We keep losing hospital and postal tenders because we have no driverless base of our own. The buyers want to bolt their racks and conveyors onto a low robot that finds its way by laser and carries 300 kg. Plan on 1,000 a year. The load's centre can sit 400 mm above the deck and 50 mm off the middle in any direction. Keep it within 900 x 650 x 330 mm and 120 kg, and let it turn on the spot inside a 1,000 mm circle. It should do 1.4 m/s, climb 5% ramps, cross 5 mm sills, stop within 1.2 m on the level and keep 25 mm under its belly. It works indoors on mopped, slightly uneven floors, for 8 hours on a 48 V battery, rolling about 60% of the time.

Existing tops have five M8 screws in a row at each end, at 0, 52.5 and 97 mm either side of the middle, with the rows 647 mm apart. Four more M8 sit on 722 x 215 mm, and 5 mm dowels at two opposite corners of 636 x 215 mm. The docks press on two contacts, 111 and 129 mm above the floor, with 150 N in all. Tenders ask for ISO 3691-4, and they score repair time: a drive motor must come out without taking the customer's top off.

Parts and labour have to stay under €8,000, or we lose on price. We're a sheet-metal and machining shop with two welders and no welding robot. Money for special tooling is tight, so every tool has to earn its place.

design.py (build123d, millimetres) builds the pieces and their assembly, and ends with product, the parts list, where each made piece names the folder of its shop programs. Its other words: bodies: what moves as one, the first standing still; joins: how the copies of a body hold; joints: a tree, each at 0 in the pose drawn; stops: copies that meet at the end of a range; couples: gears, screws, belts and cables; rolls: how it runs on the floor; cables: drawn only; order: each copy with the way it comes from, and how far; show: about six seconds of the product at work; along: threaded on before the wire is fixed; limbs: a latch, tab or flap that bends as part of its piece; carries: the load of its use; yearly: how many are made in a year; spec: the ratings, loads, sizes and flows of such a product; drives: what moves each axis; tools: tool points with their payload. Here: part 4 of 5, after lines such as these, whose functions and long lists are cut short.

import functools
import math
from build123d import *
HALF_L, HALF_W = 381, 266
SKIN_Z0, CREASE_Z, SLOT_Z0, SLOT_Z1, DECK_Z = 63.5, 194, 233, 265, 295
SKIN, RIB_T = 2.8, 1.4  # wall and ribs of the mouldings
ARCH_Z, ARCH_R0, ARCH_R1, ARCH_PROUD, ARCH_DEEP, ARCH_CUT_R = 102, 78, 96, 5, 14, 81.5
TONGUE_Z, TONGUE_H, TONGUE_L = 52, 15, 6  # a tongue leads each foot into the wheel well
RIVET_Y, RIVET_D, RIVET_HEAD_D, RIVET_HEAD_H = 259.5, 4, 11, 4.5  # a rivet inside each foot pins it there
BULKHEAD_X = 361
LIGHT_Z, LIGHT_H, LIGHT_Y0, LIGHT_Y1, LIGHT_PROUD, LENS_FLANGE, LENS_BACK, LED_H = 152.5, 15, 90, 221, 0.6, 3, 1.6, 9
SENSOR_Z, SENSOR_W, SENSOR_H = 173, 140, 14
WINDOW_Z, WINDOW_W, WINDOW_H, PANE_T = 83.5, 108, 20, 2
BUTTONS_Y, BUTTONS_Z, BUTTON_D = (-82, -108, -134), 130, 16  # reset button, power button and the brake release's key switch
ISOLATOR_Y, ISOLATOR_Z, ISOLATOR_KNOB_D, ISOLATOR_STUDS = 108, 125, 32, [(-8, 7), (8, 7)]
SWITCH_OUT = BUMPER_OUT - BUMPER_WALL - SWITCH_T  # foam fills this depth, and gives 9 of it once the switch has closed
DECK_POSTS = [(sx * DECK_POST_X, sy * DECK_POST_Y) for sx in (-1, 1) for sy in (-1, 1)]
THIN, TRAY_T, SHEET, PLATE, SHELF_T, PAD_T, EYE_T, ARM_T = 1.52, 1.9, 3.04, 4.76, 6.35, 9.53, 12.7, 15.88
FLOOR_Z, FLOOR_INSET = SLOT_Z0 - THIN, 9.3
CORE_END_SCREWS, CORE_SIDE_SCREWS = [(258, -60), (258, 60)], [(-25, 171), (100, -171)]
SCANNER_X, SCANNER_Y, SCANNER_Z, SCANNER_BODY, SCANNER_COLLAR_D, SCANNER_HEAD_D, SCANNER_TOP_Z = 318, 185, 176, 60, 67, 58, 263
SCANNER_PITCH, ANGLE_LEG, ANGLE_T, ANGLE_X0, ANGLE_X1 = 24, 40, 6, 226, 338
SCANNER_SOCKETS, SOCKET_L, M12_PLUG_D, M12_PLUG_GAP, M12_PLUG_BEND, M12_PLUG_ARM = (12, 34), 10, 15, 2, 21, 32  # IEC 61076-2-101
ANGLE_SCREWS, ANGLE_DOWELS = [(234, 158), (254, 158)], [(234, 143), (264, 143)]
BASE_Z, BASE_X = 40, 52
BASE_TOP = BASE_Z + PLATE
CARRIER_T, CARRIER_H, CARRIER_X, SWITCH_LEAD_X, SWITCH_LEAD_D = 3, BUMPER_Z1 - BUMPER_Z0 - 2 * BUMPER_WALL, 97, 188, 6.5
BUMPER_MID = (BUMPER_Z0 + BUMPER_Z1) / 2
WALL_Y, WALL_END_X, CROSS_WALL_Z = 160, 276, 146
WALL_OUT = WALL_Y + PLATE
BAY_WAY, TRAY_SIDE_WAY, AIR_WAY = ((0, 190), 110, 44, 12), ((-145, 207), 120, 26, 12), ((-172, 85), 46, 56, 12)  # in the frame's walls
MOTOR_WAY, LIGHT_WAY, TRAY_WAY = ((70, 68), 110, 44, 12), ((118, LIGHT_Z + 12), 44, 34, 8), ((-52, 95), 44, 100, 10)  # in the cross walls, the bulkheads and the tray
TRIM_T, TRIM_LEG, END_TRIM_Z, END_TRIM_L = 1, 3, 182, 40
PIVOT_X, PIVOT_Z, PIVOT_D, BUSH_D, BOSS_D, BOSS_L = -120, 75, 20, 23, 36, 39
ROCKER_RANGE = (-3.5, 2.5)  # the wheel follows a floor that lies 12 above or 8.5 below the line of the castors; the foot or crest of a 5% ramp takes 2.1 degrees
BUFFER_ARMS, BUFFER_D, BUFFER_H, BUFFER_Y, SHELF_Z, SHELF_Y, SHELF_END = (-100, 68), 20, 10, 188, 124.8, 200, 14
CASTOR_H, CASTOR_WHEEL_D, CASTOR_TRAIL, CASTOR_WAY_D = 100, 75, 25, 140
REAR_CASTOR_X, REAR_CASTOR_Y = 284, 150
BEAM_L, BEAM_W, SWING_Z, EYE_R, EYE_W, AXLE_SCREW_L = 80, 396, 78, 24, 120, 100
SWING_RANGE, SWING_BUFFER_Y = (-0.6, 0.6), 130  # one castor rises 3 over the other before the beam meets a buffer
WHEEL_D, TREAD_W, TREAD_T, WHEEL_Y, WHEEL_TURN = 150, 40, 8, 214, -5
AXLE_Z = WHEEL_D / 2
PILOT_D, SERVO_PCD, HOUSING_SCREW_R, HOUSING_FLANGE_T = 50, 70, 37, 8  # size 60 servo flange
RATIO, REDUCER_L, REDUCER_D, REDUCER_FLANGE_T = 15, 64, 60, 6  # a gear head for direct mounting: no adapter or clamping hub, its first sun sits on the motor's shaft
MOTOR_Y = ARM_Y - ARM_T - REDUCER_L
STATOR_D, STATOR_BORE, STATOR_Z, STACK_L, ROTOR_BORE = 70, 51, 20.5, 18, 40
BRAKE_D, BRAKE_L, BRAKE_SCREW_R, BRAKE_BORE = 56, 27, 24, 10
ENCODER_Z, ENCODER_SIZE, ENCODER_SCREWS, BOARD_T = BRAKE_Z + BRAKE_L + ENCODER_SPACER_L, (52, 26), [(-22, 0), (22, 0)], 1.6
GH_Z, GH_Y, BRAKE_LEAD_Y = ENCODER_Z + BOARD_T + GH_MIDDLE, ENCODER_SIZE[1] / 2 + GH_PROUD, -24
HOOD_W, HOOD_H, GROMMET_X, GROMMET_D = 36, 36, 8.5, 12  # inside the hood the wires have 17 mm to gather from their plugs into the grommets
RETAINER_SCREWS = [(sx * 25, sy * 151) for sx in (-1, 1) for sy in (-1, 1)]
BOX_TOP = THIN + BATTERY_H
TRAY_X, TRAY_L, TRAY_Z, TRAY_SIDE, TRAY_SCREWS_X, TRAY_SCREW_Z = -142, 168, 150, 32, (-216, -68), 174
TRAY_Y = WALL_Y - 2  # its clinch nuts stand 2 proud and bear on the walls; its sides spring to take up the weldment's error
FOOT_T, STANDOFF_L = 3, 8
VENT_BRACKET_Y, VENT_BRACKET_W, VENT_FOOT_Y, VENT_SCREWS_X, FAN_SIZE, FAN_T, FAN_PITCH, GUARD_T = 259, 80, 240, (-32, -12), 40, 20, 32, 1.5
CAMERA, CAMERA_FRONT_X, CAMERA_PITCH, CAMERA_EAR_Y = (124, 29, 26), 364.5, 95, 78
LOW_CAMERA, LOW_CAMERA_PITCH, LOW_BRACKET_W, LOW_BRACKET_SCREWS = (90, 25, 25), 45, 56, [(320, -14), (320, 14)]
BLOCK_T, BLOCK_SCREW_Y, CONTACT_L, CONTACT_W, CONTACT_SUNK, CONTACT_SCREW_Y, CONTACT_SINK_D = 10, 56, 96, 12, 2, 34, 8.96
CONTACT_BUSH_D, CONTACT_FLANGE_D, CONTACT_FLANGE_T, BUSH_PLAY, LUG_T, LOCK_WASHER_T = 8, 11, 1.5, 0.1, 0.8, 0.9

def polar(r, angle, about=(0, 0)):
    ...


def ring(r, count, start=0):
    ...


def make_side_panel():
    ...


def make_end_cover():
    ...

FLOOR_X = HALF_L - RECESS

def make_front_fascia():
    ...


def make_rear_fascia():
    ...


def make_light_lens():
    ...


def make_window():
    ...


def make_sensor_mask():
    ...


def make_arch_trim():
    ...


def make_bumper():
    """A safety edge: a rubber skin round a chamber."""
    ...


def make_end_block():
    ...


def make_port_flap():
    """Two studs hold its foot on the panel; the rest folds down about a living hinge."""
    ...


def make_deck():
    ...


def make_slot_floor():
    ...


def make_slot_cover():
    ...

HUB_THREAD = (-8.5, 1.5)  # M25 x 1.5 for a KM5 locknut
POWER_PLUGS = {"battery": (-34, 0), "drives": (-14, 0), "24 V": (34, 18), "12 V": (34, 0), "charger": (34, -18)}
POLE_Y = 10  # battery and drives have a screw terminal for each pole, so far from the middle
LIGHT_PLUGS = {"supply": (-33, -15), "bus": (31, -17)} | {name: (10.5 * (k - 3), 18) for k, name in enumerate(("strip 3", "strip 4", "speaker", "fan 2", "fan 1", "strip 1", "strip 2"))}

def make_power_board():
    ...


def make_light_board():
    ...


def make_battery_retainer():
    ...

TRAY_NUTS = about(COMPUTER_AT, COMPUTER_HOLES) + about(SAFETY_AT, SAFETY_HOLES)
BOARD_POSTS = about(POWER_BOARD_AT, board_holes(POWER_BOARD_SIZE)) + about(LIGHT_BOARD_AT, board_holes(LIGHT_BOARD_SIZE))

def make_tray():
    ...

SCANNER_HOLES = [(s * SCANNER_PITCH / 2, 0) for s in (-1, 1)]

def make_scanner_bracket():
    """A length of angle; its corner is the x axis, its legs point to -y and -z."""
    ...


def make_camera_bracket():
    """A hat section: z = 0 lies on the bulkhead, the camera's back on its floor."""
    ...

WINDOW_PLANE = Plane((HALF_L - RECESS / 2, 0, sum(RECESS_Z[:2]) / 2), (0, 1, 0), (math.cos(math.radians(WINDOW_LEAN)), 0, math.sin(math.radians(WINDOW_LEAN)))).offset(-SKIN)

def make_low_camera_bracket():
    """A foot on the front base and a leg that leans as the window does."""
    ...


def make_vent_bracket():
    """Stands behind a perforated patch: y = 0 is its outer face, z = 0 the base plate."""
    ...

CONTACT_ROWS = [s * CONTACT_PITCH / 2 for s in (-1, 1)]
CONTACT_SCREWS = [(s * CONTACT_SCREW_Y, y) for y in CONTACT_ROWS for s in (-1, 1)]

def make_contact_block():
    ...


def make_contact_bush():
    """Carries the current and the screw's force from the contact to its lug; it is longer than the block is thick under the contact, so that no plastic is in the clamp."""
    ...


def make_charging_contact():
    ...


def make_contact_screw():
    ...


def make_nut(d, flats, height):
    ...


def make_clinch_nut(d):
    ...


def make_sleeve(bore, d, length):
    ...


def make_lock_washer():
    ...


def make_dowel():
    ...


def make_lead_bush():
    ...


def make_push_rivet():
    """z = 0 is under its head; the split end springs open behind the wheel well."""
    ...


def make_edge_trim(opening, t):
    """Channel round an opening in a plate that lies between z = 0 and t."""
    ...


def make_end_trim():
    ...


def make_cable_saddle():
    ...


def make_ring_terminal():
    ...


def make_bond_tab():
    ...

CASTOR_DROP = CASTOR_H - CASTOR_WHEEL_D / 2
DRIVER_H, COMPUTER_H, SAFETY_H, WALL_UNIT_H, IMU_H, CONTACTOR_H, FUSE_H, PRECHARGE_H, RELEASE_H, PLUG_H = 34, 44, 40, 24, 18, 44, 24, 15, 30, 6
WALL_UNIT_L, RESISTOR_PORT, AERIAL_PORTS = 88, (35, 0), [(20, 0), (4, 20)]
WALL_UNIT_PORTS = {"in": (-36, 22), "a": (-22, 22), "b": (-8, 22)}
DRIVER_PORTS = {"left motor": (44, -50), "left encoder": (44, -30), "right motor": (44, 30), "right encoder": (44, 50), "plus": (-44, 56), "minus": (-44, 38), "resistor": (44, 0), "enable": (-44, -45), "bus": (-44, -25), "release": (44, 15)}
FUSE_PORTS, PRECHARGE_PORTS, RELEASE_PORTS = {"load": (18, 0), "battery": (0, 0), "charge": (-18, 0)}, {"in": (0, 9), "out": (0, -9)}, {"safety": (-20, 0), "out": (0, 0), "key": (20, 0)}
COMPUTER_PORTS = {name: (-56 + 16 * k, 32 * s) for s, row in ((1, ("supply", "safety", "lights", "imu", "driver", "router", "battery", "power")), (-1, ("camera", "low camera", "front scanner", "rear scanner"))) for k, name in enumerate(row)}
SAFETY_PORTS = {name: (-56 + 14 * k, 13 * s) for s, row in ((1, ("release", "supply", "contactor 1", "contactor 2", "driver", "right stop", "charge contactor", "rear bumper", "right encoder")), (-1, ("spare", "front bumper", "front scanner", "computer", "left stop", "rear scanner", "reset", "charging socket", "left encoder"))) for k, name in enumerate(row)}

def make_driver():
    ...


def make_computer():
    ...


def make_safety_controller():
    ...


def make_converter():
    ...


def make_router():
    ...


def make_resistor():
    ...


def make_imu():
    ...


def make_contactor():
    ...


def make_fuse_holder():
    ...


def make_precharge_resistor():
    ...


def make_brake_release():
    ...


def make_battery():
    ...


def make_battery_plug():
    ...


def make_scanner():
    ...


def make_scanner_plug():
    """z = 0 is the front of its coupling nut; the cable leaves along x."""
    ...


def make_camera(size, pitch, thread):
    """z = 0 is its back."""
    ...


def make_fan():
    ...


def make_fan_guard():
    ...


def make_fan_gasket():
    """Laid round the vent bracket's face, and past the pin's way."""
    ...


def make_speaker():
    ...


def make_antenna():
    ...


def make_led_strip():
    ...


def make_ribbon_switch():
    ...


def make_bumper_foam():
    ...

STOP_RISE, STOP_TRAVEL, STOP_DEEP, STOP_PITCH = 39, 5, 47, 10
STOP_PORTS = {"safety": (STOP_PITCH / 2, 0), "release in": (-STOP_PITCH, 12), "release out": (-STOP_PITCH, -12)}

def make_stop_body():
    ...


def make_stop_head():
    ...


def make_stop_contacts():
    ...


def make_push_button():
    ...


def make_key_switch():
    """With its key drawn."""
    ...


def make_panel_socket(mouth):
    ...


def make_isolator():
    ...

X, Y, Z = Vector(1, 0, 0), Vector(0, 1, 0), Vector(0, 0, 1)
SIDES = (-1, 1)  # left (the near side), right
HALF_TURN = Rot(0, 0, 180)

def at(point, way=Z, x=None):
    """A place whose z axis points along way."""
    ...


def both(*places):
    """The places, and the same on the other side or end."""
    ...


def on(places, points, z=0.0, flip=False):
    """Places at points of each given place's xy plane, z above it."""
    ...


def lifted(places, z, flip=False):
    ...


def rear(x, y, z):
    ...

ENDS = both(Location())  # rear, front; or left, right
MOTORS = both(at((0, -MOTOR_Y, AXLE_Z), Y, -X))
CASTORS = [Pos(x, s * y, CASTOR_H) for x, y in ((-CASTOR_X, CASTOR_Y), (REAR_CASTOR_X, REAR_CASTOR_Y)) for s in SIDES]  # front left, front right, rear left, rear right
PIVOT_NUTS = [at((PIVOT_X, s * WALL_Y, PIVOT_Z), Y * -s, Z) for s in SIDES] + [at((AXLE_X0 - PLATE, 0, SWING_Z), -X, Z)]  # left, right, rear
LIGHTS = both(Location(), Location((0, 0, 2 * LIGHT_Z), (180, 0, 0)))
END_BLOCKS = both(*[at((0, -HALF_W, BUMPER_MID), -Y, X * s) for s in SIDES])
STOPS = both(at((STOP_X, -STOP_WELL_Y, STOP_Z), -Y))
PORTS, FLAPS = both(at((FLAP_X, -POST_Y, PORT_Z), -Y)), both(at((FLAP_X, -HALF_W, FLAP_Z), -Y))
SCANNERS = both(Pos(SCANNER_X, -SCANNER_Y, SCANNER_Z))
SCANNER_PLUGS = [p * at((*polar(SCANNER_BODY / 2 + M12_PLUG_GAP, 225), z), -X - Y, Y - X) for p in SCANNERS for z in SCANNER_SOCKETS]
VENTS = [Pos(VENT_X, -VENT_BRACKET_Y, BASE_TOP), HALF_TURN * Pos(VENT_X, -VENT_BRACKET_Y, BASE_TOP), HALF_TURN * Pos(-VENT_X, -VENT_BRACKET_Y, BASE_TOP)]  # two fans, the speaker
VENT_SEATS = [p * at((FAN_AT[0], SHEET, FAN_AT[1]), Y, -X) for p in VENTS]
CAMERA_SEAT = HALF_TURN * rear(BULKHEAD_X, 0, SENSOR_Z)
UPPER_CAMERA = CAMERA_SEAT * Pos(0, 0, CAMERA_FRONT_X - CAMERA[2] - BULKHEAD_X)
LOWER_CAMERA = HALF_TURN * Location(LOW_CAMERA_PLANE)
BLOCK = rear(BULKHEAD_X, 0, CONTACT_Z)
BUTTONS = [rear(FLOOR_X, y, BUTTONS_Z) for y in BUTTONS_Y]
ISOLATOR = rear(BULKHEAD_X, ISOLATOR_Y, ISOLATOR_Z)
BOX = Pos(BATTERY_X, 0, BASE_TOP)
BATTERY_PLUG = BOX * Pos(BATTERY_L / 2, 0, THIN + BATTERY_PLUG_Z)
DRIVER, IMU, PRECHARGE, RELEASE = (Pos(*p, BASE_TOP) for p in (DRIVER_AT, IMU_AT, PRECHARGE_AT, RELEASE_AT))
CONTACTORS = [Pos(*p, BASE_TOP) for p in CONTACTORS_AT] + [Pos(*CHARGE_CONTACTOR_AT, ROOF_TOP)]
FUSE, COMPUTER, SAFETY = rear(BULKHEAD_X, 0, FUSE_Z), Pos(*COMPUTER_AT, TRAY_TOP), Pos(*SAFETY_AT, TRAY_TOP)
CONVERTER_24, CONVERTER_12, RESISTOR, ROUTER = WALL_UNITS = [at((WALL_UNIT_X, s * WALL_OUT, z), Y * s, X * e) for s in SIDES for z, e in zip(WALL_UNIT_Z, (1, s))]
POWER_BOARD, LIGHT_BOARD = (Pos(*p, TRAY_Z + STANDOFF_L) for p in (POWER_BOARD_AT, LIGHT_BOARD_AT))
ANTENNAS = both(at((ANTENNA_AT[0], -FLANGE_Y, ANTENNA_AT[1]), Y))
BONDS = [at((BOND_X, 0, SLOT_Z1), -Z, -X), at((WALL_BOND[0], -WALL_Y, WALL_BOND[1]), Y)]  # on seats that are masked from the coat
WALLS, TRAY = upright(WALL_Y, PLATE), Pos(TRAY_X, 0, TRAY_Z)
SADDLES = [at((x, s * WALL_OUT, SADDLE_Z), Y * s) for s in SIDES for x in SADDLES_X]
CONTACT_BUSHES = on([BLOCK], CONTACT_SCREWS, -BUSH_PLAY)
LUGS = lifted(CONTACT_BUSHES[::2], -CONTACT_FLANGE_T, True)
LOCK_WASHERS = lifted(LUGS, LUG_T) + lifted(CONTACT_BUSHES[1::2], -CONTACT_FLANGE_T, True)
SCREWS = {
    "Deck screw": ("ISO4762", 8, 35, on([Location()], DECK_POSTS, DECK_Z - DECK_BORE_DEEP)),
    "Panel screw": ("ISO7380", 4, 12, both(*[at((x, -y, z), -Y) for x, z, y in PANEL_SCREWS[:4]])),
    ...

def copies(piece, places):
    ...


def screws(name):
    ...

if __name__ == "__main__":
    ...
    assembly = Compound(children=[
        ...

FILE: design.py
        *copies(make_clinch_nut(4), on([BOX], RETAINER_SCREWS, BOX_TOP - THIN, True)),  # Box nut
        BOX * Pos(0, 0, THIN) * make_battery(),  # Battery-1
        BATTERY_PLUG * make_battery_plug(),  # Battery plug-1
        BOX * Pos(0, 0, BOX_TOP) * make_battery_retainer(),  # Battery retainer-1
        DRIVER * make_driver(),  # Servo driver-1
        IMU * make_imu(),  # Inertial unit-1
        *copies(make_contactor(), CONTACTORS),  # Contactor
        PRECHARGE * make_precharge_resistor(),  # Precharge resistor-1
        RELEASE * make_brake_release(),  # Brake release-1
        FUSE * make_fuse_holder(),  # Main fuse-1
        ISOLATOR * make_isolator(),  # Isolator-1
        CONVERTER_24 * make_converter(),  # Converter 24 V-1
        CONVERTER_12 * make_converter(),  # Converter 12 V-1
        RESISTOR * make_resistor(),  # Braking resistor-1
        ROUTER * make_router(),  # Router-1
        TRAY * make_tray(),  # Tray-1
        *copies(make_clinch_nut(4), on([Location()], TRAY_NUTS, TRAY_Z, True)),  # Tray nut
        *copies(make_clinch_nut(5), [at((x, s * TRAY_Y, TRAY_SCREW_Z), Y * s) for s in SIDES for x in TRAY_SCREWS_X]),  # Tray side nut
        *copies(make_sleeve(3, 4.2, STANDOFF_L), on([Location()], BOARD_POSTS, TRAY_Z)),  # Standoff
        COMPUTER * make_computer(),  # Computer-1
        SAFETY * make_safety_controller(),  # Safety controller-1
        POWER_BOARD * make_power_board(),  # Power board-1
        LIGHT_BOARD * make_light_board(),  # Light board-1
        *copies(make_bond_tab(), BONDS),  # Bond terminal
        *copies(make_edge_trim(BAY_WAY, PLATE), on(WALLS, [BAY_WAY[0]])),  # Bay trim
        *copies(make_edge_trim(TRAY_SIDE_WAY, PLATE), on(WALLS, [TRAY_SIDE_WAY[0]])),  # Wall trim
        *copies(make_end_trim(), on(WALLS, [(WALL_END_X, END_TRIM_Z)])),  # End trim
        *copies(make_edge_trim(MOTOR_WAY, SHEET), [HALF_TURN * rear(BASE_X, s * MOTOR_WAY[0][0], BASE_TOP + MOTOR_WAY[0][1]) for s in SIDES]),  # Cross wall trim
        *copies(make_edge_trim(LIGHT_WAY, PLATE), both(*[rear(BULKHEAD_X - PLATE, s * LIGHT_WAY[0][0], LIGHT_WAY[0][1]) for s in SIDES])),  # Bulkhead trim
        TRAY * Pos(*TRAY_WAY[0]) * make_edge_trim(TRAY_WAY, TRAY_T),  # Tray trim-1
        *copies(make_cable_saddle(), SADDLES),  # Cable saddle
        *copies(make_lead_bush(), both(at((SWITCH_LEAD_X, HALF_W - CARRIER_T, BUMPER_MID + 1), -Y))),  # Lead bush
        *copies(make_scanner_bracket(), both(Pos(ANGLE_X0, -WALL_OUT, SCANNER_Z))),  # Scanner bracket
        *copies(make_dowel(), both(*[at((x, -WALL_Y, z), -Y) for x, z in ANGLE_DOWELS])),  # Dowel
        *copies(make_scanner(), SCANNERS),  # Laser scanner
        *copies(make_scanner_plug(), SCANNER_PLUGS),  # Scanner plug
        CAMERA_SEAT * make_camera_bracket(),  # Camera bracket-1
        UPPER_CAMERA * make_camera(CAMERA, CAMERA_PITCH, 4),  # Depth camera-1
        HALF_TURN * make_low_camera_bracket(),  # Low camera bracket-1
        LOWER_CAMERA * make_camera(LOW_CAMERA, LOW_CAMERA_PITCH, 3),  # Low camera-1
        *copies(make_vent_bracket(), VENTS),  # Vent bracket
        *copies(make_fan(), VENT_SEATS[:2]),  # Fan
        *copies(make_fan_guard(), lifted(VENT_SEATS[:2], FAN_T)),  # Fan guard
        *copies(make_fan_gasket(), VENTS[:2]),  # Fan gasket
        VENT_SEATS[2] * make_speaker(),  # Speaker-1
        PORTS[0] * make_panel_socket((16, 8)),  # Charging socket-1
        PORTS[1] * make_panel_socket((12, 11)),  # Service socket-1
        *copies(make_nut(22, 26, 3), lifted(PORTS, -PLATE, True)),  # Socket nut
        BLOCK * make_contact_block(),  # Contact block-1
        *copies(make_charging_contact(), on([BLOCK], [(0, y) for y in CONTACT_ROWS], BLOCK_T - CONTACT_SUNK)),  # Charging contact
        *copies(make_contact_screw(), on([BLOCK], CONTACT_SCREWS, BLOCK_T - CONTACT_SUNK + PLATE)),  # Contact screw
        *copies(make_contact_bush(), CONTACT_BUSHES),  # Contact bush
        *copies(make_ring_terminal(), LUGS),  # Contact lug
        *copies(make_lock_washer(), LOCK_WASHERS),  # Lock washer
        *copies(make_nut(4, 7, 3.2), lifted(LOCK_WASHERS, LOCK_WASHER_T)),  # Contact nut
        *copies(make_bumper(), ENDS),  # Bumper
        *copies(make_ribbon_switch(), ENDS),  # Ribbon switch
        *copies(make_bumper_foam(), ENDS),  # Bumper foam
        *copies(make_end_block(), END_BLOCKS),  # End block
        *copies(make_end_cover(), ENDS),  # End cover
        make_rear_fascia(),  # Rear fascia-1
        HALF_TURN * make_front_fascia(),  # Front fascia-1
        *copies(make_light_lens(), LIGHTS),  # Light lens
        *copies(make_led_strip(), LIGHTS),  # LED strip
        HALF_TURN * Location(WINDOW_PLANE.offset(-PANE_T)) * make_window(),  # Window-1
        HALF_TURN * rear(FLOOR_X - SKIN - PANE_T, 0, SENSOR_Z) * make_sensor_mask(),  # Sensor mask-1
        *copies(make_push_button(), BUTTONS[:2]),  # Push button
        BUTTONS[2] * make_key_switch(),  # Release switch-1
        *copies(make_nut(BUTTON_D, 19, 2.5), lifted(BUTTONS, -SKIN, True)),  # Button nut
        *copies(make_side_panel(), ENDS),  # Side panel
        *copies(make_port_flap(), FLAPS),  # Port flap
        *copies(make_antenna(), ANTENNAS),  # Antenna
        *copies(make_stop_body(), STOPS),  # Stop body
        *copies(make_stop_head(), STOPS),  # Stop head
        *copies(make_sleeve(22, 29, 6), lifted(STOPS, -SKIN, True)),  # Stop nut
        *copies(make_stop_contacts(), STOPS),  # Stop contacts
        *copies(make_arch_trim(), ENDS),  # Arch trim
        *copies(make_push_rivet(), both(*[at((s * ARCH_R0, -RIVET_Y, TONGUE_Z), X * -s) for s in SIDES])),  # Arch rivet
        Pos(0, 0, FLOOR_Z) * make_slot_floor(),  # Slot floor-1
        *copies(make_clinch_nut(4), on(ENDS, CORE_SIDE_SCREWS, FLOOR_Z, True)),  # Floor nut
        *copies(make_slot_cover(), lifted(ENDS, SLOT_Z0)),  # Slot cover
        Pos(0, 0, SLOT_Z1) * make_deck(),  # Deck-1
        *screws("Deck screw"),  # Deck screw
        *screws("Panel screw"),  # Panel screw
        *screws("Long panel screw"),  # Long panel screw
        *screws("Leg screw"),  # Leg screw
        *screws("Fork screw"),  # Fork screw
        *screws("Fascia screw"),  # Fascia screw
        *screws("Arch screw"),  # Arch screw
        *screws("End block screw"),  # End block screw
        *screws("Slot screw"),  # Slot screw
        *screws("Cap screw"),  # Cap screw
        *screws("Wheel screw"),  # Wheel screw
        *screws("Hub screw"),  # Hub screw
        *screws("Reducer screw"),  # Reducer screw
        *screws("Motor screw"),  # Motor screw
        *screws("Shield screw"),  # Shield screw
        *screws("Motor cover screw"),  # Motor cover screw
        *screws("Brake screw"),  # Brake screw
        *screws("Encoder screw"),  # Encoder screw
        *screws("Pivot screw"),  # Pivot screw
        *screws("Axle screw"),  # Axle screw
        *screws("Keeper screw"),  # Keeper screw
        *screws("Castor screw"),  # Castor screw
        *screws("Box screw"),  # Box screw
        *screws("Retainer screw"),  # Retainer screw
        *screws("Tray screw"),  # Tray screw
        *screws("Floor unit screw"),  # Floor unit screw
        *screws("Tray unit screw"),  # Tray unit screw
        *screws("Wall unit screw"),  # Wall unit screw
        *screws("Board screw"),  # Board screw
        *screws("Bond screw"),  # Bond screw
        *screws("Saddle screw"),  # Saddle screw
        *screws("Scanner screw"),  # Scanner screw
        *screws("Bracket screw"),  # Bracket screw
        *screws("Camera screw"),  # Camera screw
        *screws("Camera bracket screw"),  # Camera bracket screw
        *screws("Low camera screw"),  # Low camera screw
        *screws("Vent screw"),  # Vent screw
        *screws("Fan screw"),  # Fan screw
        *screws("Block screw"),  # Block screw
        *screws("Fuse screw"),  # Fuse screw
        *screws("Isolator screw"),  # Isolator screw
    ])


# ---------------------------------------------------------------- The product

def made(name, material, finish, **more):
    return {name: {"folder": name.lower().replace(" ", "_"), "material": material, "finish": finish, **more}}


def bought(name, what, material, finish, grams, **more):
    return {name: {"bought": what, "material": material, "finish": finish, "grams": grams, **more}}


def thread(d, pitch, z0, z1, points=((0, 0),), male=False):
    return [{"male": male, "d": d, "pitch": pitch, "from": [x, y, z0], "to": [x, y, z1]} for x, y in points]


def some(name, count, first=1):
    return [f"{name}-{k}" for k in range(first, first + count)]


def share(name, k, count):
    """The k-th side's, end's or castor's share of a piece's copies."""
    return some(name, count, (k - 1) * count + 1)


def each(k, *names):
    return [f"{name}-{k}" for name in names]


STEEL, BLACK, WHITE, SLATE, TRIM = "mild steel S235", "#17181b paint", "#e9e9ee plastic", "#353743 plastic", "#43464f plastic"
FRAME_PIECES = ("Rear base", "Front base", "Frame wall", "Cross wall", "Splash wall", "Axle wall", "Axle cheek", "Castor roof", "Splash ledge", "Splash guard", "Cross tube", "Deck post", "Rear bulkhead", "Front bulkhead", "Stop shelf", "Pivot cheek", "Wheel well", "Well back", "Arch flange", "Bumper carrier", "Stop post", "Port post", "Post stay", "Fascia lug", "Rocker arm", "Pivot boss", "Castor pad", "Castor beam", "Beam eye")
MOTOR = "frameless servo motor 70 x 18, 48 V, 400 W, 1.27 N m at 3000 rpm, 3.5 N m peak"
REDUCER = "planetary reducer size 60 for direct mounting, sun bored 14 with keyway, two stages, 15:1, 44 N m rated, 70 N m peak"
BRAKE = "spring-applied brake 1.5 N m, 24 V 9 W, bore 10, 56 x 27, 500 J an emergency stop, tapped for an encoder"
CASTOR = "twin-wheel swivel castor 75, polyurethane, top plate 76 x 92, 150 kg"
STOP = "emergency stop button 22 mm, 37 mm head, twist release, 3 NC"
EDGING = "adhesive-lined edge trim for {} mm plate, cut to length"
BUSH = "flanged composite bush 20 x 23 x 11.5, flange 30"
FIXED_BEARING = "ball bearing 6001-2Z/C3, 12 x 28 x 8"  # both its rings are pressed, so it has the larger clearance
SOCKET_THREADS = [{"male": True, "d": 12, "pitch": 1, "from": [*polar(SCANNER_BODY / 2 + SOCKET_L, 225), z], "to": [*polar(SCANNER_BODY / 2, 225), z]} for z in SCANNER_SOCKETS]

PIECES = {
    **{key: value for name in FRAME_PIECES for key, value in made(name, STEEL, BLACK).items()},
    **made("Deck", "aluminium 6061-T6", "#e9e9ee paint"),
    **made("Slot floor", "steel DC01", "#2c2e35 paint"),
    **made("Slot cover", "steel DC01", BLACK),
    **made("Side panel", "PC-ABS", WHITE),
    **made("End cover", "PC-ABS", WHITE),
    **made("Front fascia", "PC-ABS", SLATE),
    **made("Rear fascia", "PC-ABS", SLATE),
    **made("Light lens", "PC", "#19f0e8 plastic"),
    **made("Window", "acrylic", "#62646e plastic"),
    **made("Sensor mask", "acrylic", "black plastic"),
    **made("Arch trim", "ABS", TRIM),
    **made("End block", "ABS", TRIM),
    **made("Bumper", "rubber EPDM", "#333336 plastic"),
    **made("Port flap", "TPE", WHITE),
    **made("Pivot pin", "steel C45", "blackened steel"),
    **made("Axle pin", "steel C45", "blackened steel"),
    **made("Pivot nut", STEEL, "zinc steel"),
    **made("Hub housing", "aluminium 6061-T6", "aluminium"),
    **made("Hub shaft", "alloy steel 42CrMo4", "blackened steel", threads=thread(25, 1.5, *HUB_THREAD, male=True)),
    **made("Inner spacer", STEEL, "steel"),
    **made("Outer spacer", STEEL, "steel"),
    **made("Wheel rim", "aluminium 6061-T6", "aluminium"),
    **made("Tyre", "TPU", "#1d1d20 plastic"),
    **made("Wheel cap", "aluminium 6061-T6", "aluminium"),
    **made("Motor housing", "aluminium 6061-T6", "aluminium"),
    **made("Motor shaft", "stainless steel 303", "stainless steel"),
    **made("End shield", "steel C45", "blackened steel"),
    **made("Motor cover", "PC-ABS", "black plastic"),
    **made("Encoder board", "FR4", "green"),
    **made("Power board", "FR4", "green"),
    **made("Light board", "FR4", "green"),
    **made("Battery box", "galvanised steel DX51D", "zinc steel"),
    **made("Battery retainer", STEEL, "zinc steel"),
    **made("Tray", "aluminium 5052-H32", "aluminium"),
    **made("Scanner bracket", "aluminium 6063-T6", "aluminium"),
    **made("Camera bracket", "aluminium 5052-H32", "aluminium"),
    **made("Low camera bracket", "aluminium 5052-H32", "aluminium"),
    **made("Vent bracket", STEEL, BLACK),
    **made("Contact block", "phenolic laminate", "black plastic"),
    **made("Contact bush", "brass C360", "nickel"),
    **made("Charging contact", "copper", "nickel"),
    **bought("Stator", MOTOR, "laminated silicon steel", "steel", 161),
    **bought("Windings", MOTOR, "copper, potted", "copper", 110),
    **bought("Rotor", MOTOR, "steel ring with neodymium magnets", "nickel", 113),
    **bought("Reducer housing", REDUCER, "steel", "blackened steel", 640, threads=thread(5, 0.8, REDUCER_L, REDUCER_L - 10, ring(SERVO_PCD / 2, 4, 45))),
    **bought("Reducer sun", REDUCER, "steel", "steel", 47),
    **bought("Reducer carrier", REDUCER, "steel", "steel", 450),
    **bought("Brake body", BRAKE, STEEL, "zinc steel", 305, threads=thread(3, 0.5, BRAKE_L, BRAKE_L - 7, ENCODER_SCREWS)),
    **bought("Brake disc", BRAKE, "steel hub, aluminium disc with linings", "black", 28),
    **bought("Castor plate", CASTOR, "zinc steel", "zinc steel", 330),
    **bought("Castor fork", CASTOR, "steel", "black paint", 380),
    **bought("Castor wheels", CASTOR, "polyurethane on aluminium", "#2a2a2d plastic", 400),
    **bought("Inner bush", BUSH, "mild steel strip with sintered bronze and PTFE lining", "tin-plated steel", 12),
    **bought("Outer bush", BUSH, "mild steel strip with sintered bronze and PTFE lining", "tin-plated steel", 12),
    **bought("Axle bush", BUSH, "mild steel strip with sintered bronze and PTFE lining", "tin-plated steel", 12),
    **bought("Buffer", "polyurethane buffer 20 x 10, 90 Shore A, with an M6 x 6 stud", "rubber", "#c99a2e plastic", 8, threads=thread(6, 1, 0, -6, male=True)),
    **bought("Arch rivet", "push-in rivet for a 4 mm hole, grip 5, head 11", "pa6", "black plastic", 0.5),
    **bought("Lock washer", "spring lock washer M4, DIN 127 B, 4.1 x 7.6 x 0.9", "zinc steel", "zinc steel", 0.2),
    **bought("Locknut", "self-locking bearing nut M25 x 1.5, 38 x 7", "steel", "zinc steel", 25, threads=thread(25, 1.5, 0, 7)),
    **bought("Circlip", "bore circlip DIN 472 47 x 1.75, groove 49.5 x 1.85", "spring steel", "blackened steel", 7.5, flexible=True),
    **bought("Shaft seal", "rotary shaft seal 30 x 47 x 7, type AS, nbr", "rubber", "black rubber", 16),
    **bought("Drive key", "parallel key DIN6885 A 5 x 5 x 16, steel C45", "steel C45", "bright steel", 3),
    **bought("Brake key", "parallel key DIN6885 A 3 x 3 x 10, steel C45", "steel C45", "bright steel", 0.7),
    **bought("Encoder magnet", "neodymium magnet 6 x 2.5, magnetised across", "neodymium", "nickel", 0.5),
    **bought("Board spacer", "aluminium round spacer M3 x 7, plain, outside 6", "aluminium", "aluminium", 0.4),
    **bought("Wave washer", "wave spring washer for bearing 6201, 31.6 x 26.4 x 0.4, 50 N", "spring steel", "bright steel", 0.7, flexible=True),
    **bought("Shim", "bearing shim 26 x 32 x 0.3", "spring steel", "bright steel", 0.6),
    **bought("Grommet", "split strain-relief grommet for a 12 mm hole in a 2 mm panel, grips a 4.5 mm cable", "rubber", "black rubber", 1, flexible=True),
    **bought("Lead bush", "push-in rubber cable bush for a 6.5 mm hole, grips a 3 mm cable", "rubber", "black rubber", 0.3),
    **bought("Cable saddle", "screw-mount cable saddle 26 x 24 with a latching gate", "pa6", "black plastic", 3),
    **{key: value for name, t, grams in (("Bay trim", 5, 4), ("Wall trim", 5, 4), ("End trim", 5, 1), ("Bulkhead trim", 5, 2), ("Cross wall trim", 3, 3), ("Tray trim", 2, 3)) for key, value in bought(name, EDGING.format(t), "rubber", "black rubber", grams, flexible=True).items()},
    **bought("Battery", "lithium iron phosphate battery 48 V 24 Ah, 15 cells in a steel case, with protection and thermistor", "steel", "#24508c paint", 12000),
    **bought("Battery plug", "keyed battery plug 60 A with signal pins and a pull handle", "pa6", "grey plastic", 70),
    **bought("Servo driver", "dual servo driver 48 V, 2 x 30 A peak, CAN, safe stop 1 and safe torque off, two 24 V brake outputs with a release input that feeds the brakes only while it is fed", "aluminium", "dark grey paint", 750),
    **bought("Inertial unit", "inertial unit, six axes, USB, 5 V 0.3 W", "aluminium", "#c9651e paint", 45),
    **bought("Contactor", "sealed DC contactor 60 V 50 A, coil 24 V 2 W with suppressor, mirror contact", "pa6", "black plastic", 130),
    **bought("Precharge resistor", "precharge resistor 47 ohm 25 W in an aluminium case", "aluminium", "#b8963c paint", 15),
    **bought("Brake release", "brake release unit 24 V 1 A, hold-to-run, without latch or timer: a trickle-charged 0.4 Ah NiMH reserve, a monitoring contact and a cut-off relay", "pa6", "grey plastic", 190),
    **bought("Main fuse", "two-way panel fuse block 58 V with a lid, a 50 A and a 20 A fuse", "pa6", "black plastic", 60),
    **bought("Isolator", "battery isolator switch 60 V 100 A", "pa6", "red plastic", 110),
    **bought("Converter 24 V", "DC converter 48 V to 24 V 6 A", "aluminium", "aluminium", 280),
    **bought("Converter 12 V", "DC converter 48 V to 12 V 6 A", "aluminium", "aluminium", 260),
    **bought("Braking resistor", "braking resistor 6 ohm in an aluminium case, 500 J a stop", "aluminium", "#b8963c paint", 150),
    **bought("Router", "dual-band wireless router 12 V 5 W", "aluminium", "dark grey paint", 220),
    **bought("Computer", "fanless navigation computer 12 V 20 W", "aluminium", "black paint", 900),
    **bought("Safety controller", "two-channel safety controller 24 V 6 W with a speed and direction monitor for two encoders, RS-422 inputs with wire-break detection", "pa6", "yellow plastic", 360),
    **bought("Bond terminal", "bonding tab 6.3 for an M4 screw, with a push-on receptacle crimped on 2.5 mm2", "copper", "tin", 2),
    **bought("Contact lug", "lug for an M4 screw, crimped on 4 mm2", "copper", "tin", 1),
    **bought("Laser scanner", "safety laser scanner 270 degrees, 24 V 4 W, Ethernet, two safety outputs and field-select inputs", "aluminium", "#141416 plastic", 350, threads=thread(4, 0.7, 0, 8, SCANNER_HOLES) + SOCKET_THREADS),
    **bought("Scanner plug", "moulded cable plug M12, angled", "pa6", "black plastic", 14, threads=thread(12, 1, 0, SOCKET_L - M12_PLUG_GAP)),
    **bought("Depth camera", "stereo depth camera 124 mm, USB, 5 V 3 W", "aluminium", "black plastic", 115, threads=thread(4, 0.7, 0, 6, [(s * CAMERA_PITCH / 2, 0) for s in SIDES])),
    **bought("Low camera", "stereo depth camera 90 mm, USB, 5 V 3 W", "aluminium", "black plastic", 75, threads=thread(3, 0.5, 0, 6, [(s * LOW_CAMERA_PITCH / 2, 0) for s in SIDES])),
    **bought("Fan", "axial fan 40 x 40 x 20, 24 V 1.5 W", "pbt", "black plastic", 28),
    **bought("Fan guard", "wire finger guard, 40 square", "steel", "chrome", 4),
    **bought("Fan gasket", "self-adhesive foam tape 5 x 6, laid round", "foam", "black rubber", 0.5),
    **bought("Speaker", "voice speaker, 40 round, 8 ohm, 1 W, with an adhesive gasket", "steel", "black", 10),
    **bought("Antenna", "adhesive dual-band antenna 80 x 14", "FR4", "black plastic", 4),
    **bought("LED strip", "flexible self-adhesive LED strip 24 V 1.5 W, cyan, 9 wide", "polyimide", "#19f0e8 plastic", 5),
    **bought("Ribbon switch", "ribbon safety switch 10 x 4 with 8k2 end resistor", "rubber", "yellow plastic", 45),
    **bought("Bumper foam", "self-adhesive foam strip 14 x 12, laid round", "foam", "black rubber", 20),
    **bought("Charging socket", "panel socket 22 mm for a charging cable, 60 V 20 A, with two pilot contacts that the plug bridges", "zinc", "nickel", 30, threads=thread(22, 1, 0, -18, male=True)),
    **bought("Service socket", "panel socket 22 mm, RJ45", "pa6", "black plastic", 18, threads=thread(22, 1, 0, -18, male=True)),
    **bought("Socket nut", "hex lock nut M22x1, 26 across flats, 3 high", "brass", "nickel", 5, threads=thread(22, 1, 0, 3)),
    **bought("Push button", "panel push button 16 mm, momentary, flush, 3 A", "stainless steel 304", "stainless steel", 14, threads=thread(BUTTON_D, 1, 0, -24, male=True)),
    **bought("Release switch", "key switch 16 mm, spring return to off, key drawn at off, 2 NO, 3 A", "zinc", "chrome", 22, threads=thread(BUTTON_D, 1, 0, -24, male=True)),
    **bought("Button nut", "hex lock nut M16x1, 19 across flats, 2.5 high", "brass", "nickel", 2, threads=thread(BUTTON_D, 1, 0, 2.5)),
    **bought("Stop body", STOP, "pa6", "black plastic", 14, threads=thread(22, 1.5, -13, -0.5, male=True)),
    **bought("Stop head", STOP, "pa6", "#e0261e plastic", 14),
    **bought("Stop nut", STOP, "pa6", "grey plastic", 4, threads=thread(22, 1.5, 0, 6)),
    **bought("Stop contacts", STOP, "pa6", "grey plastic", 39),
    **{f"{name} bearing {part}": {"bought": f"BEARING {size}"} for name, size in (("Hub", 6005), ("Front", 6002)) for part in ("inner", "outer")},
    **bought("Rear bearing inner", FIXED_BEARING, "bearing steel 100Cr6", "steel", 6),
    **bought("Rear bearing outer", FIXED_BEARING, "bearing steel 100Cr6", "steel", 16),

    **{name: {"bought": what} for name, what in (("Gland", "GLAND M12"), ("Dowel", "ISO2338 4x10"), ("Standoff", "STANDOFF M3x8"), ("Box nut", "CLINCH M4"), ("Tray nut", "CLINCH M4"), ("Floor nut", "CLINCH M4"), ("Tray side nut", "CLINCH M5"), ("Contact screw", "ISO10642 M4x20"), ("Contact nut", "ISO4032 M4"))},
    **{name: {"bought": f"{kind} M{d}x{length}", **({"finish": "blackened steel"} if kind == "ISO7380" or name in ("Deck screw", "End block screw") else {})} for name, (kind, d, length, _) in SCREWS.items()},
}

BODIES, JOINTS, COUPLES, STOPS_MET, DRIVES = {"frame": []}, [], [], [], []
JOINS = [[f"Frame wall-{k}", other, "weld"] for k in (1, 2) for other in ("Rear base-1", "Front base-1", "Castor roof-1", "Splash wall-1", f"Stop shelf-{k}", *some("Cross wall", 2), *some("Cross tube", 2))]  # MIG
JOINS += [[plate, other, "weld"] for plate in ("Axle wall-1", "Axle cheek-1", *some("Splash guard", 2)) for other in ("Castor roof-1", "Rear base-1")] + [["Splash ledge-1", "Axle cheek-1", "weld"]]
JOINS += [join for k in (1, 2) for join in ([f"Beam eye-{k}", "Castor beam-1", "weld"], [*each(k, "Axle bush", "Beam eye"), "press"])]
JOINS += [[f"Deck post-{k + 1}", f"Cross tube-{1 if x > 0 else 2}", "weld"] for k, (x, _) in enumerate(DECK_POSTS)]
JOINS += [[stay, other, "weld"] for k in (1, 2) for stay, post in zip(share("Post stay", k, 2), each(k, "Stop post", "Port post")) for other in (post, f"Frame wall-{k}")]
# Clinch nuts, bushes, keys and seals are drawn at their nominal sizes; their standards' tolerances give the grip
JOINS += [[nut, sheet, "press"] for sheet, nuts in (("Battery box-1", some("Box nut", 4)), ("Slot floor-1", some("Floor nut", 4)), ("Tray-1", some("Tray nut", 6) + some("Tray side nut", 4) + some("Standoff", 8))) for nut in nuts]
JOINS += [["Window-1", "Front fascia-1", "glue"], ["Sensor mask-1", "Front fascia-1", "glue"], ["Speaker-1", "Vent bracket-3", "glue"], ["Tray trim-1", "Tray-1", "glue"], *[[trim, "Cross wall-2", "glue"] for trim in some("Cross wall trim", 2)]]
JOINS += [["Battery plug-1", "Battery-1", "press"]]  # the plug's sprung contacts hold it, and a pull on its handle frees it

for k, end in ((1, "Rear"), (2, "Front")):
    JOINS += [[f"{end} base-1", other, "weld"] for other in (f"Cross wall-{k}", f"{end} bulkhead-1", f"Bumper carrier-{k}", f"Port post-{k}", f"Stop post-{3 - k}", *share("Fascia lug", k, 2), *some("Wheel well", 2))]
    JOINS += [[f"{end} bulkhead-1", f"Cross tube-{k}", "weld"], [*each(k, "Bumper", "Bumper carrier"), "glue"], [*each(k, "Ribbon switch", "Bumper"), "glue"], [*each(k, "Bumper foam", "Ribbon switch"), "glue"]]
    JOINS += [[*each(k, "Lead bush", "Bumper carrier"), "press"], *[[trim, f"{end} bulkhead-1", "glue"] for trim in share("Bulkhead trim", k, 2)]]
    for lens, strip in zip(share("Light lens", k, 2), share("LED strip", k, 2)):
        JOINS += [[lens, f"{end} fascia-1", "glue"], [strip, lens, "glue"]]

for k, (side, s) in enumerate(zip(("left", "right"), SIDES), 1):
    rocker, wheel, rotor, stop = (f"{side} {name}" for name in ("rocker", "wheel", "rotor", "stop button"))
    BODIES[rocker] = each(k, "Rocker arm", "Pivot boss", "Castor pad", "Inner bush", "Outer bush", "Castor plate", "Hub housing", "Outer spacer", "Circlip", "Shaft seal", "Reducer housing", "Motor housing", "Stator", "Windings", "Shim", "Wave washer", "Front bearing outer", "Rear bearing outer", "End shield", "Brake body", "Encoder board", "Motor cover", "Gland")
    BODIES[rocker] += [copy for name, count in (("Hub bearing outer", 2), ("Grommet", 2), ("Board spacer", 2), ("Encoder screw", 2), ("Brake screw", 3), ("Hub screw", 4), ("Reducer screw", 4), ("Motor screw", 4), ("Shield screw", 4), ("Motor cover screw", 2), ("Castor screw", 4)) for copy in share(name, k, count)]
    BODIES[wheel] = each(k, "Tyre", "Wheel rim", "Wheel cap", "Hub shaft", "Inner spacer", "Locknut", "Reducer carrier") + share("Hub bearing inner", k, 2) + share("Wheel screw", k, 6) + share("Cap screw", k, 6)
    BODIES[rotor] = each(k, "Motor shaft", "Rotor", "Reducer sun", "Drive key", "Brake key", "Brake disc", "Encoder magnet", "Front bearing inner", "Rear bearing inner")
    BODIES[stop] = each(k, "Stop head")
    JOINTS += [
        {"name": rocker, "type": "hinge", "on": "frame", "moves": rocker, "at": [PIVOT_X, s * BUFFER_Y, PIVOT_Z], "axis": [0, 1, 0], "range": list(ROCKER_RANGE), "holds_by": "load"},  # the floor sets it: it lies level, and tilts only at a threshold or a ramp
        {"name": wheel, "type": "hinge", "on": rocker, "moves": wheel, "at": [0, s * (WHEEL_Y + TREAD_W / 2), AXLE_Z], "axis": [0, -1, 0]},
        {"name": rotor, "type": "hinge", "on": rocker, "moves": rotor, "at": [0, s * (MOTOR_Y - STATOR_Z), AXLE_Z], "axis": [0, -1, 0]},
        {"name": stop, "type": "slide", "on": "frame", "moves": stop, "at": list(STOPS[k - 1].position), "axis": [0, -s, 0], "range": [0, STOP_TRAVEL]},  # it latches in, and a twist frees it; only the stroke is a joint
    ]
    STOPS_MET += [{"joint": rocker, "at": angle, "between": [f"Rocker arm-{k}", buffer]} for angle, buffer in zip(ROCKER_RANGE[::-1], share("Buffer", k, 2))]
    COUPLES += [{"follows": rotor, "drive": wheel, "ratio": RATIO, "between": each(k, "Reducer sun", "Reducer carrier"), "unit": True}]
    DRIVES += [{"joint": wheel, "by": each(k, "Stator", "Rotor"), "rated": 17.5, "peak": 48, "speed": 1200, "brake": True}]  # 1.27 and 3.5 N m x 15 x 0.92; 3000 rpm / 15
    JOINS += [[*each(k, a, b), how] for a, b, how in (
        ("Pivot cheek", "Stop shelf", "weld"), ("Arch flange", "Wheel well", "weld"), ("Well back", "Wheel well", "weld"), ("Pivot boss", "Rocker arm", "weld"), ("Castor pad", "Rocker arm", "weld"),
        ("Inner bush", "Pivot boss", "press"), ("Outer bush", "Pivot boss", "press"), ("Shaft seal", "Hub housing", "press"), ("Circlip", "Hub housing", "snap"), ("Tyre", "Wheel rim", "overmould"),
        ("Stator", "Motor housing", "glue"), ("Rotor", "Motor shaft", "glue"), ("Encoder magnet", "Motor shaft", "glue"), ("Drive key", "Motor shaft", "press"), ("Brake key", "Motor shaft", "press"),
        ("Front bearing inner", "Motor shaft", "press"), ("Rear bearing inner", "Motor shaft", "press"), ("Rear bearing outer", "End shield", "press"),
        ("Reducer sun", "Motor shaft", "glue"), ("Port flap", "Side panel", "snap"), ("Antenna", "Side panel", "glue"), ("Fan gasket", "Vent bracket", "glue"),
        ("Bay trim", "Frame wall", "glue"), ("Wall trim", "Frame wall", "glue"), ("End trim", "Frame wall", "glue"))]
    JOINS += [[f"Pivot cheek-{k}", "Front base-1", "weld"], *[[dowel, f"Frame wall-{k}", "press"] for dowel in share("Dowel", k, 2)], *[[grommet, f"Motor cover-{k}", "snap"] for grommet in share("Grommet", k, 2)]]
    JOINS += [[rivet, f"Wheel well-{k}", "snap"] for rivet in share("Arch rivet", k, 2)]
    JOINS += [[race, f"{seat}-{k}", "press"] for name, seat in (("Hub bearing inner", "Hub shaft"), ("Hub bearing outer", "Hub housing")) for race in share(name, k, 2)]

BODIES["rear axle"] = ["Castor beam-1", *some("Beam eye", 2), *some("Axle bush", 2), *some("Castor plate", 2, 3), *some("Castor screw", 8, 9)]
JOINTS += [{"name": "rear axle", "type": "hinge", "on": "frame", "moves": "rear axle", "at": [REAR_CASTOR_X, 0, SWING_Z], "axis": [1, 0, 0], "range": list(SWING_RANGE), "holds_by": "load"}]  # the floor sets it, as it does the rockers
STOPS_MET += [{"joint": "rear axle", "at": angle, "between": ["Castor beam-1", buffer]} for angle, buffer in zip(SWING_RANGE, some("Buffer", 2, 5))]

CASTOR_NAMES = ("front left", "front right", "rear left", "rear right")
for k, (name, place, carrier) in enumerate(zip(CASTOR_NAMES, CASTORS, ("left rocker", "right rocker", "rear axle", "rear axle")), 1):
    swivel, wheels = f"{name} swivel", f"{name} castor"
    BODIES[swivel], BODIES[wheels] = each(k, "Castor fork"), each(k, "Castor wheels")
    JOINTS += [
        {"name": swivel, "type": "hinge", "on": carrier, "moves": swivel, "at": list(place.position), "axis": [0, 0, 1]},
        {"name": wheels, "type": "hinge", "on": swivel, "moves": wheels, "at": list(place.position + Vector(CASTOR_TRAIL, 0, -CASTOR_DROP)), "axis": [0, -1, 0]},
    ]


def put(names, way=Z, travel=60, **more):
    return {"put": [names] if isinstance(names, str) else names, "from": list(way), "travel": travel, **more}


def along(name, *moves):
    """A step of several straight moves, from the copy's place outward."""
    return {"put": [name], "path": [list(move) for move in moves]}


def drive_in(name, k=1, count=None):
    """Steps for the k-th share of a kind of screw: one for each direction in which their heads point."""
    _, _, length, places = SCREWS[name]
    count, ways = count or len(places), {}
    for copy, place in zip(share(name, k, count), places[(k - 1) * count:]):
        ways.setdefault(tuple(round(v, 3) + 0.0 for v in Plane(place).z_dir), []).append(copy)
    return [put(names, way, length + 6) for way, names in ways.items()]


def group(name, *steps):
    return {"group": name, "steps": [{"put": steps[0]}, *steps[1:]]}


def frame_steps():
    """The cross plates go between the walls, and the bases onto the tabs of walls and cheeks; the rest stands in their slots."""
    steps = [put([*some("Cross wall", 2), "Splash wall-1"], Y), put("Frame wall-2", Y)]
    steps += [put("Castor roof-1", -Z), put(["Axle wall-1", "Axle cheek-1", *some("Splash guard", 2)], -Z, 100), put("Splash ledge-1", X)]
    steps += [put(f"{name}-{k}", Y * s) for k, s in enumerate(SIDES, 1) for name in ("Stop shelf", "Pivot cheek")]
    steps += [put(["Rear base-1", "Front base-1"], -Z), put(some("Cross tube", 2)), put(some("Deck post", 4))]
    steps += [step for k, s in enumerate(SIDES, 1) for step in (put(f"Wheel well-{k}", Y * s), put(f"Well back-{k}", Z, 200), put(f"Arch flange-{k}", Y * s))]
    steps += [put(["Rear bulkhead-1", "Front bulkhead-1"], Z, 200), put("Bumper carrier-1", X, 320), put("Bumper carrier-2", -X, 320), put(some("Stop post", 2) + some("Port post", 2) + some("Fascia lug", 4)), put(some("Post stay", 4))]
    return steps


def trim_steps():
    """What guards the cables goes onto the coated frame."""
    steps = [put(each(k, "Bay trim", "Wall trim"), Y * s, 10) for k, s in enumerate(SIDES, 1)] + [put(some("End trim", 2), X, 10), put(some("Cross wall trim", 2), X, 10)]
    return steps + [step for k, s in enumerate(SIDES, 1) for step in (put(share("Bulkhead trim", k, 2), X * -s, 10), put(each(k, "Lead bush"), Y * s, 10))]


def rocker_steps(k, out):
    """Motor, hub and rocker of one side, built aside and then pinned into the frame."""
    one = lambda *names: each(k, *names)
    inner, outer = share("Hub bearing inner", k, 2), share("Hub bearing outer", k, 2)
    return [
        group(f"rocker {k}", one("Rocker arm"), put(one("Pivot boss"), out), put(one("Castor pad"), -out), put(one("Inner bush"), -out), put(one("Outer bush"), out),
              group(f"hub {k}", one("Hub housing"), put([inner[0], outer[0]], out), put(one("Inner spacer", "Outer spacer"), out), put([inner[1], outer[1]], out), put(one("Circlip"), out), put(one("Shaft seal"), out), put(one("Hub shaft"), out, 80), put(one("Locknut"), -out)),
              put(f"@hub {k}", out), *drive_in("Hub screw", k, 4),
              group(f"drive {k}", one("Motor housing"), put(one("Stator", "Windings"), -out), put(one("Gland")), put(one("Shim"), -out, 70), put(one("Wave washer"), -out, 70),
                    group(f"shaft {k}", one("Motor shaft"), put(one("Rotor"), -out, 90), put(one("Front bearing inner", "Front bearing outer"), out),
                          group(f"shield {k}", one("End shield"), put(one("Rear bearing inner", "Rear bearing outer"), out)),  # the shield lies on the anvil, and the ram bears on the outer ring
                          put(f"@shield {k}", -out),  # a sleeve reaches the inner ring through the shield's bore, so that no force passes the balls
                          put(one("Drive key", "Brake key"), X * -out.Y), put(one("Encoder magnet"), -out)),
                    put(f"@shaft {k}", -out, 90), *drive_in("Shield screw", k, 4), put(one("Brake body", "Brake disc"), -out), *drive_in("Brake screw", k, 3), put(share("Board spacer", k, 2), -out), put(one("Encoder board"), -out), *drive_in("Encoder screw", k, 2),
                    put(one("Motor cover"), -out), put(share("Grommet", k, 2), Z, 10), *drive_in("Motor cover screw", k, 2), put(one("Reducer housing", "Reducer sun", "Reducer carrier"), out), *drive_in("Motor screw", k, 4)),
              put(f"@drive {k}", -out), *drive_in("Reducer screw", k, 4),
              group(f"wheel {k}", one("Wheel rim"), put(one("Tyre"), -out)),  # the tyre comes moulded onto its rim
              put(f"@wheel {k}", out), *drive_in("Wheel screw", k, 6),
              put(one("Castor plate", "Castor fork", "Castor wheels"), -Z), *drive_in("Castor screw", k, 4)),
        along(f"@rocker {k}", out * 2, -Z * 160), put(one("Pivot pin"), out, 130), *drive_in("Pivot screw", k, 1),
    ]


def axle_steps():
    """The rear axle, built aside with its castors and then pinned into the frame."""
    castors = [step for k in (3, 4) for step in (put(each(k, "Castor plate", "Castor fork", "Castor wheels"), -Z), *drive_in("Castor screw", k, 4))]
    return [group("axle", ["Castor beam-1"], put(some("Beam eye", 2), -Z), put("Axle bush-1", -X, 20), put("Axle bush-2", X, 20), *castors),
            along("@axle", X, -Z * 160), put("Axle pin-1", X, 160), *drive_in("Axle screw")]


def electric_steps():
    steps = [put(["Servo driver-1", "Inertial unit-1", "Precharge resistor-1", "Brake release-1", *some("Contactor", 3)], Z, 240), *drive_in("Floor unit screw")]
    for k, (unit, out) in enumerate((("Converter 24 V-1", -Y), ("Converter 12 V-1", -Y), ("Braking resistor-1", Y), ("Router-1", Y)), 1):
        steps += [along(unit, out * 8, Z * 200), *drive_in("Wall unit screw", k, 2)]
    steps += [put(some("Cable saddle", 4)), *drive_in("Saddle screw")]
    steps += [group("box", ["Battery box-1"], put(some("Box nut", 4), -Z, 10)), put("@box", Z, 240), *drive_in("Box screw"), put("Battery-1", Z, 240), put("Battery retainer-1"), *drive_in("Retainer screw"), put("Battery plug-1", Z, 120)]
    steps += [group("tray", ["Tray-1"], put(some("Tray nut", 6) + some("Standoff", 8), -Z, 15), put("Tray trim-1", Z, 10), put(share("Tray side nut", 1, 2), -Y, 10), put(share("Tray side nut", 2, 2), Y, 10),
                    put(["Computer-1", "Safety controller-1", "Power board-1", "Light board-1"]), *drive_in("Tray unit screw"), *drive_in("Board screw")),
              put("@tray", Z, 130), *drive_in("Tray screw"), put("Bond terminal-2", Y, 20), *drive_in("Bond screw", 2, 1)]
    for k, out, socket in ((1, -Y, "Charging socket-1"), (2, Y, "Service socket-1")):
        steps += [put(share("Dowel", k, 2), out, 20), group(f"scanner {k}", each(k, "Scanner bracket"), put(each(k, "Laser scanner")), *drive_in("Scanner screw", k, 2)),
                  along(f"@scanner {k}", out * 35, X * -54 * out.Y, Z * 150), *drive_in("Bracket screw", k, 2), *[along(plug, (out + X * out.Y) * 6, X * 46 * out.Y, Z * 100) for plug in share("Scanner plug", k, 2)],
                  put(socket, out), along(f"Socket nut-{k}", -out * 25, Z * 130),
                  group(f"fan {k}", each(k, "Vent bracket"), put(each(k, "Fan"), -out), put(each(k, "Fan guard"), -out), *drive_in("Fan screw", k, 2), put(each(k, "Fan gasket"), out)), put(f"@fan {k}", Z, 220)]
    steps += [group("speaker", ["Vent bracket-3"], put("Speaker-1", -Y)), put("@speaker", Z, 220), *drive_in("Vent screw")]
    steps += [group("low camera", ["Low camera bracket-1"], put("Low camera-1", Plane(LOWER_CAMERA).z_dir), *drive_in("Low camera screw")), along("@low camera", X * 22, Z * 220), *drive_in("Camera bracket screw", 2, 2)]
    steps += [group("camera", ["Camera bracket-1"], put("Depth camera-1", -X), *drive_in("Camera screw")), put("@camera", -X), *drive_in("Camera bracket screw", 1, 2)]
    steps += [group("contacts", ["Contact block-1"], put(some("Charging contact", 2), X), put(some("Contact screw", 4), X), put(some("Contact bush", 4), -X), put(some("Contact lug", 2), -X), put(some("Lock washer", 4), -X), put(some("Contact nut", 4), -X))]
    steps += [put("@contacts", X), *drive_in("Block screw"), put(["Isolator-1", "Main fuse-1"], X), *drive_in("Isolator screw"), *drive_in("Fuse screw")]
    return steps


def cover_steps():
    steps = []
    for k, end, out, extras in ((1, "Rear", X, [put([*some("Push button", 2), "Release switch-1"], X), put(some("Button nut", 3), -X)]), (2, "Front", -X, [put(["Window-1", "Sensor mask-1"], X, 30)])):
        steps += [group(f"bumper {k}", each(k, "Bumper"), put(each(k, "Ribbon switch"), -out, 280), put(each(k, "Bumper foam"), -out, 280)), put(f"@bumper {k}", out, 280), put(each(k, "End cover"), out, 120), *drive_in("Leg screw", k, 2), *drive_in("Fork screw", k, 2)]
        steps += [group(f"fascia {k}", [f"{end} fascia-1"], put(share("Light lens", k, 2), -out), put(share("LED strip", k, 2), -out), *extras), put(f"@fascia {k}", out, 100), *drive_in("Fascia screw", k, 4)]
    for k, out in ((1, -Y), (2, Y)):
        steps += [group(f"side {k}", each(k, "Side panel"), put(each(k, "Stop body", "Stop head"), out), put(each(k, "Stop nut"), -out), put(each(k, "Stop contacts"), -out), put(each(k, "Antenna"), -out), put(each(k, "Port flap"), out)),
                  put(f"@side {k}", out, 100), *drive_in("Panel screw", k, 4), *drive_in("Long panel screw", k, 1), put(each(k, "Arch trim"), out), *drive_in("Arch screw", k, 2),
                  *[along(rivet, X * s * out.Y * 10, out * 40) for rivet, s in zip(share("Arch rivet", k, 2), SIDES)], put(each(k, "Wheel cap"), out), *drive_in("Cap screw", k, 6), put(share("End block", k, 2), out), *drive_in("End block screw", k, 4)]
    steps += [group("floor", ["Slot floor-1"], put(some("Floor nut", 4), -Z, 10)), put("@floor"), put(some("Slot cover", 2)), *drive_in("Slot screw")]
    return steps + [group("deck", ["Deck-1"], put("Bond terminal-1", -Z), *drive_in("Bond screw", 1, 1)), put("@deck"), *drive_in("Deck screw")]


ORDER = [{"put": ["Frame wall-1"]}, *frame_steps(), *trim_steps(), put(some("Buffer", 6), -Z, 20)]
ORDER += [along(f"{name}-{k}", Plane(place).z_dir * 50, Z * 200) for k, place in enumerate(PIVOT_NUTS, 1) for name in ("Pivot nut", "Keeper screw")]
ORDER += rocker_steps(1, -Y) + rocker_steps(2, Y) + axle_steps() + electric_steps() + cover_steps()


def port(place, x, y, z, way=Z, stub=0):
    """Where a cable leaves a unit, the way in which it leaves, and how far it runs straight."""
    frame = Plane(place)
    return frame.from_local_coords((x, y, z)), (frame.from_local_coords(way) - frame.origin).normalized(), stub


def ports(place, points, z):
    return {name: port(place, x, y, z) for name, (x, y) in points.items()}


def lead(d, colour, start, end, moves="", body="frame", moving=0):
    """A cable between two ports, bent at 3.5 d. Each move runs along an axis to a coordinate, a bare axis to the far port's; moves with a comma between them are one slanted run. Its first bends, so many as moving says, go with body."""
    corners, goal = [start[0], start[0] + start[1] * start[2]], end[0] + end[1] * end[2]
    for move in moves.split():
        to = {part[0]: part[1:] for part in move.split(",")}
        corners.append(Vector(*[(float(to[axis]) if to[axis] else there) if axis in to else here for axis, here, there in zip("xyz", corners[-1], goal)]))
    corners += [goal, end[0]] if abs(max(end[1], key=abs)) < 0.999 else [end[0]]
    corners = [p for p, before in zip(corners, [None] + corners) if before is None or (p - before).length > 0.01]
    through, bends = [(body, start[0], start[1])], 0
    for a, b, c in zip(corners, corners[1:], corners[2:]):
        u, v = (b - a).normalized(), (c - b).normalized()
        if (half := math.radians(u.get_angle(v)) / 2) > 0.05:
            bends += 1
            reach, rise = 3.5 * d * math.tan(half), 3.5 * d * (1 / math.cos(half) - 1)
            arc = (b - u * reach, u), (b + (v - u).normalized() * rise, (u + v).normalized()), (b + v * reach, v)
            through += [(body if bends <= moving else "frame", *point) for point in arc if (point[0] - through[-1][1]).length > 3]
    if (through[-1][1] - end[0]).length < 3 and len(through) > 1:
        through.pop()
    through.append((body if moving > bends else "frame", end[0], -end[1]))
    return {"d": d, "finish": f"{colour} rubber", "through": [[on_body, [round(n, 2) for n in point], [round(n, 3) + 0.0 for n in way]] for on_body, point, way in through]}


TO_DRIVER, TO_COMPUTER, TO_SAFETY = ports(DRIVER, DRIVER_PORTS, DRIVER_H + PLUG_H), ports(COMPUTER, COMPUTER_PORTS, COMPUTER_H + PLUG_H), ports(SAFETY, SAFETY_PORTS, SAFETY_H + PLUG_H)
TO_BATTERY = {name: port(BATTERY_PLUG, 14, y, 0, X) for name, y in (("plus", 18), ("bus", 6), ("minus", -6), ("charge", -18))}
TO_FUSE = {name: port(FUSE, x, y, -FUSE_H - PLUG_H, -Z) for name, (x, y) in FUSE_PORTS.items()}
TO_PRECHARGE, TO_RELEASE = ports(PRECHARGE, PRECHARGE_PORTS, PRECHARGE_H + PLUG_H), ports(RELEASE, RELEASE_PORTS, RELEASE_H + PLUG_H)
TO_ENCODER = [{name: port(place, s * GROMMET_X, GH_Y, GH_Z, Y) for name, s in (("driver", 1), ("safety", -1))} for place in MOTORS]
TO_BUTTON = {name: port(place, 0, 0, -32, -Z) for name, place in zip(("reset", "power", "release"), BUTTONS)}
TO_STOP = [{name: port(place, x, y, -STOP_DEEP, -Z) for name, (x, y) in STOP_PORTS.items()} for place in STOPS]
TO_ISOLATOR = [port(ISOLATOR, x, y, -26 - PLUG_H, -Z) for x, y in ISOLATOR_STUDS]
TO_CONTACTOR = [ports(place, {"in": (0, 11), "out": (0, -11), "coil": (12, 0), "precharge in": (4.8, 11), "precharge out": (4.8, -11)}, CONTACTOR_H + PLUG_H) for place in CONTACTORS]
TO_24, TO_12, TO_ROUTER = (ports(place, WALL_UNIT_PORTS, WALL_UNIT_H + PLUG_H) for place in (CONVERTER_24, CONVERTER_12, ROUTER))
TO_AERIAL = [port(ROUTER, x, y, WALL_UNIT_H + PLUG_H) for x, y in AERIAL_PORTS]
TO_POWER = {f"{name} {pole}": port(POWER_BOARD, POWER_PLUGS[name][0], s * POLE_Y, 10, stub=10) for name in ("battery", "drives") for pole, s in (("plus", 1), ("minus", -1))} | {name: port(POWER_BOARD, *POWER_PLUGS[name], 10, stub=10) for name in ("24 V", "12 V", "charger")}
TO_LIGHTS = {name: port(LIGHT_BOARD, x, y, 15 if name == "supply" else 7, stub=8) for name, (x, y) in LIGHT_PLUGS.items()}
TO_CONTACTS = [port(place, 18, 0, 2.7, X) for place in LUGS]
TO_SCANNER = [[port(place, M12_PLUG_ARM, 0, M12_PLUG_BEND, X, stub) for place, stub in zip(pair, (33, 25))] for pair in (SCANNER_PLUGS[:2], SCANNER_PLUGS[2:])]
TO_STRIP = [port(place, FLOOR_X - 4, 112, LIGHT_Z, -X, 12) for place in LIGHTS]
TO_BUMPER = [port(place, SWITCH_LEAD_X, HALF_W + SWITCH_OUT, BUMPER_MID + 1, -Y, 14) for place in ENDS]
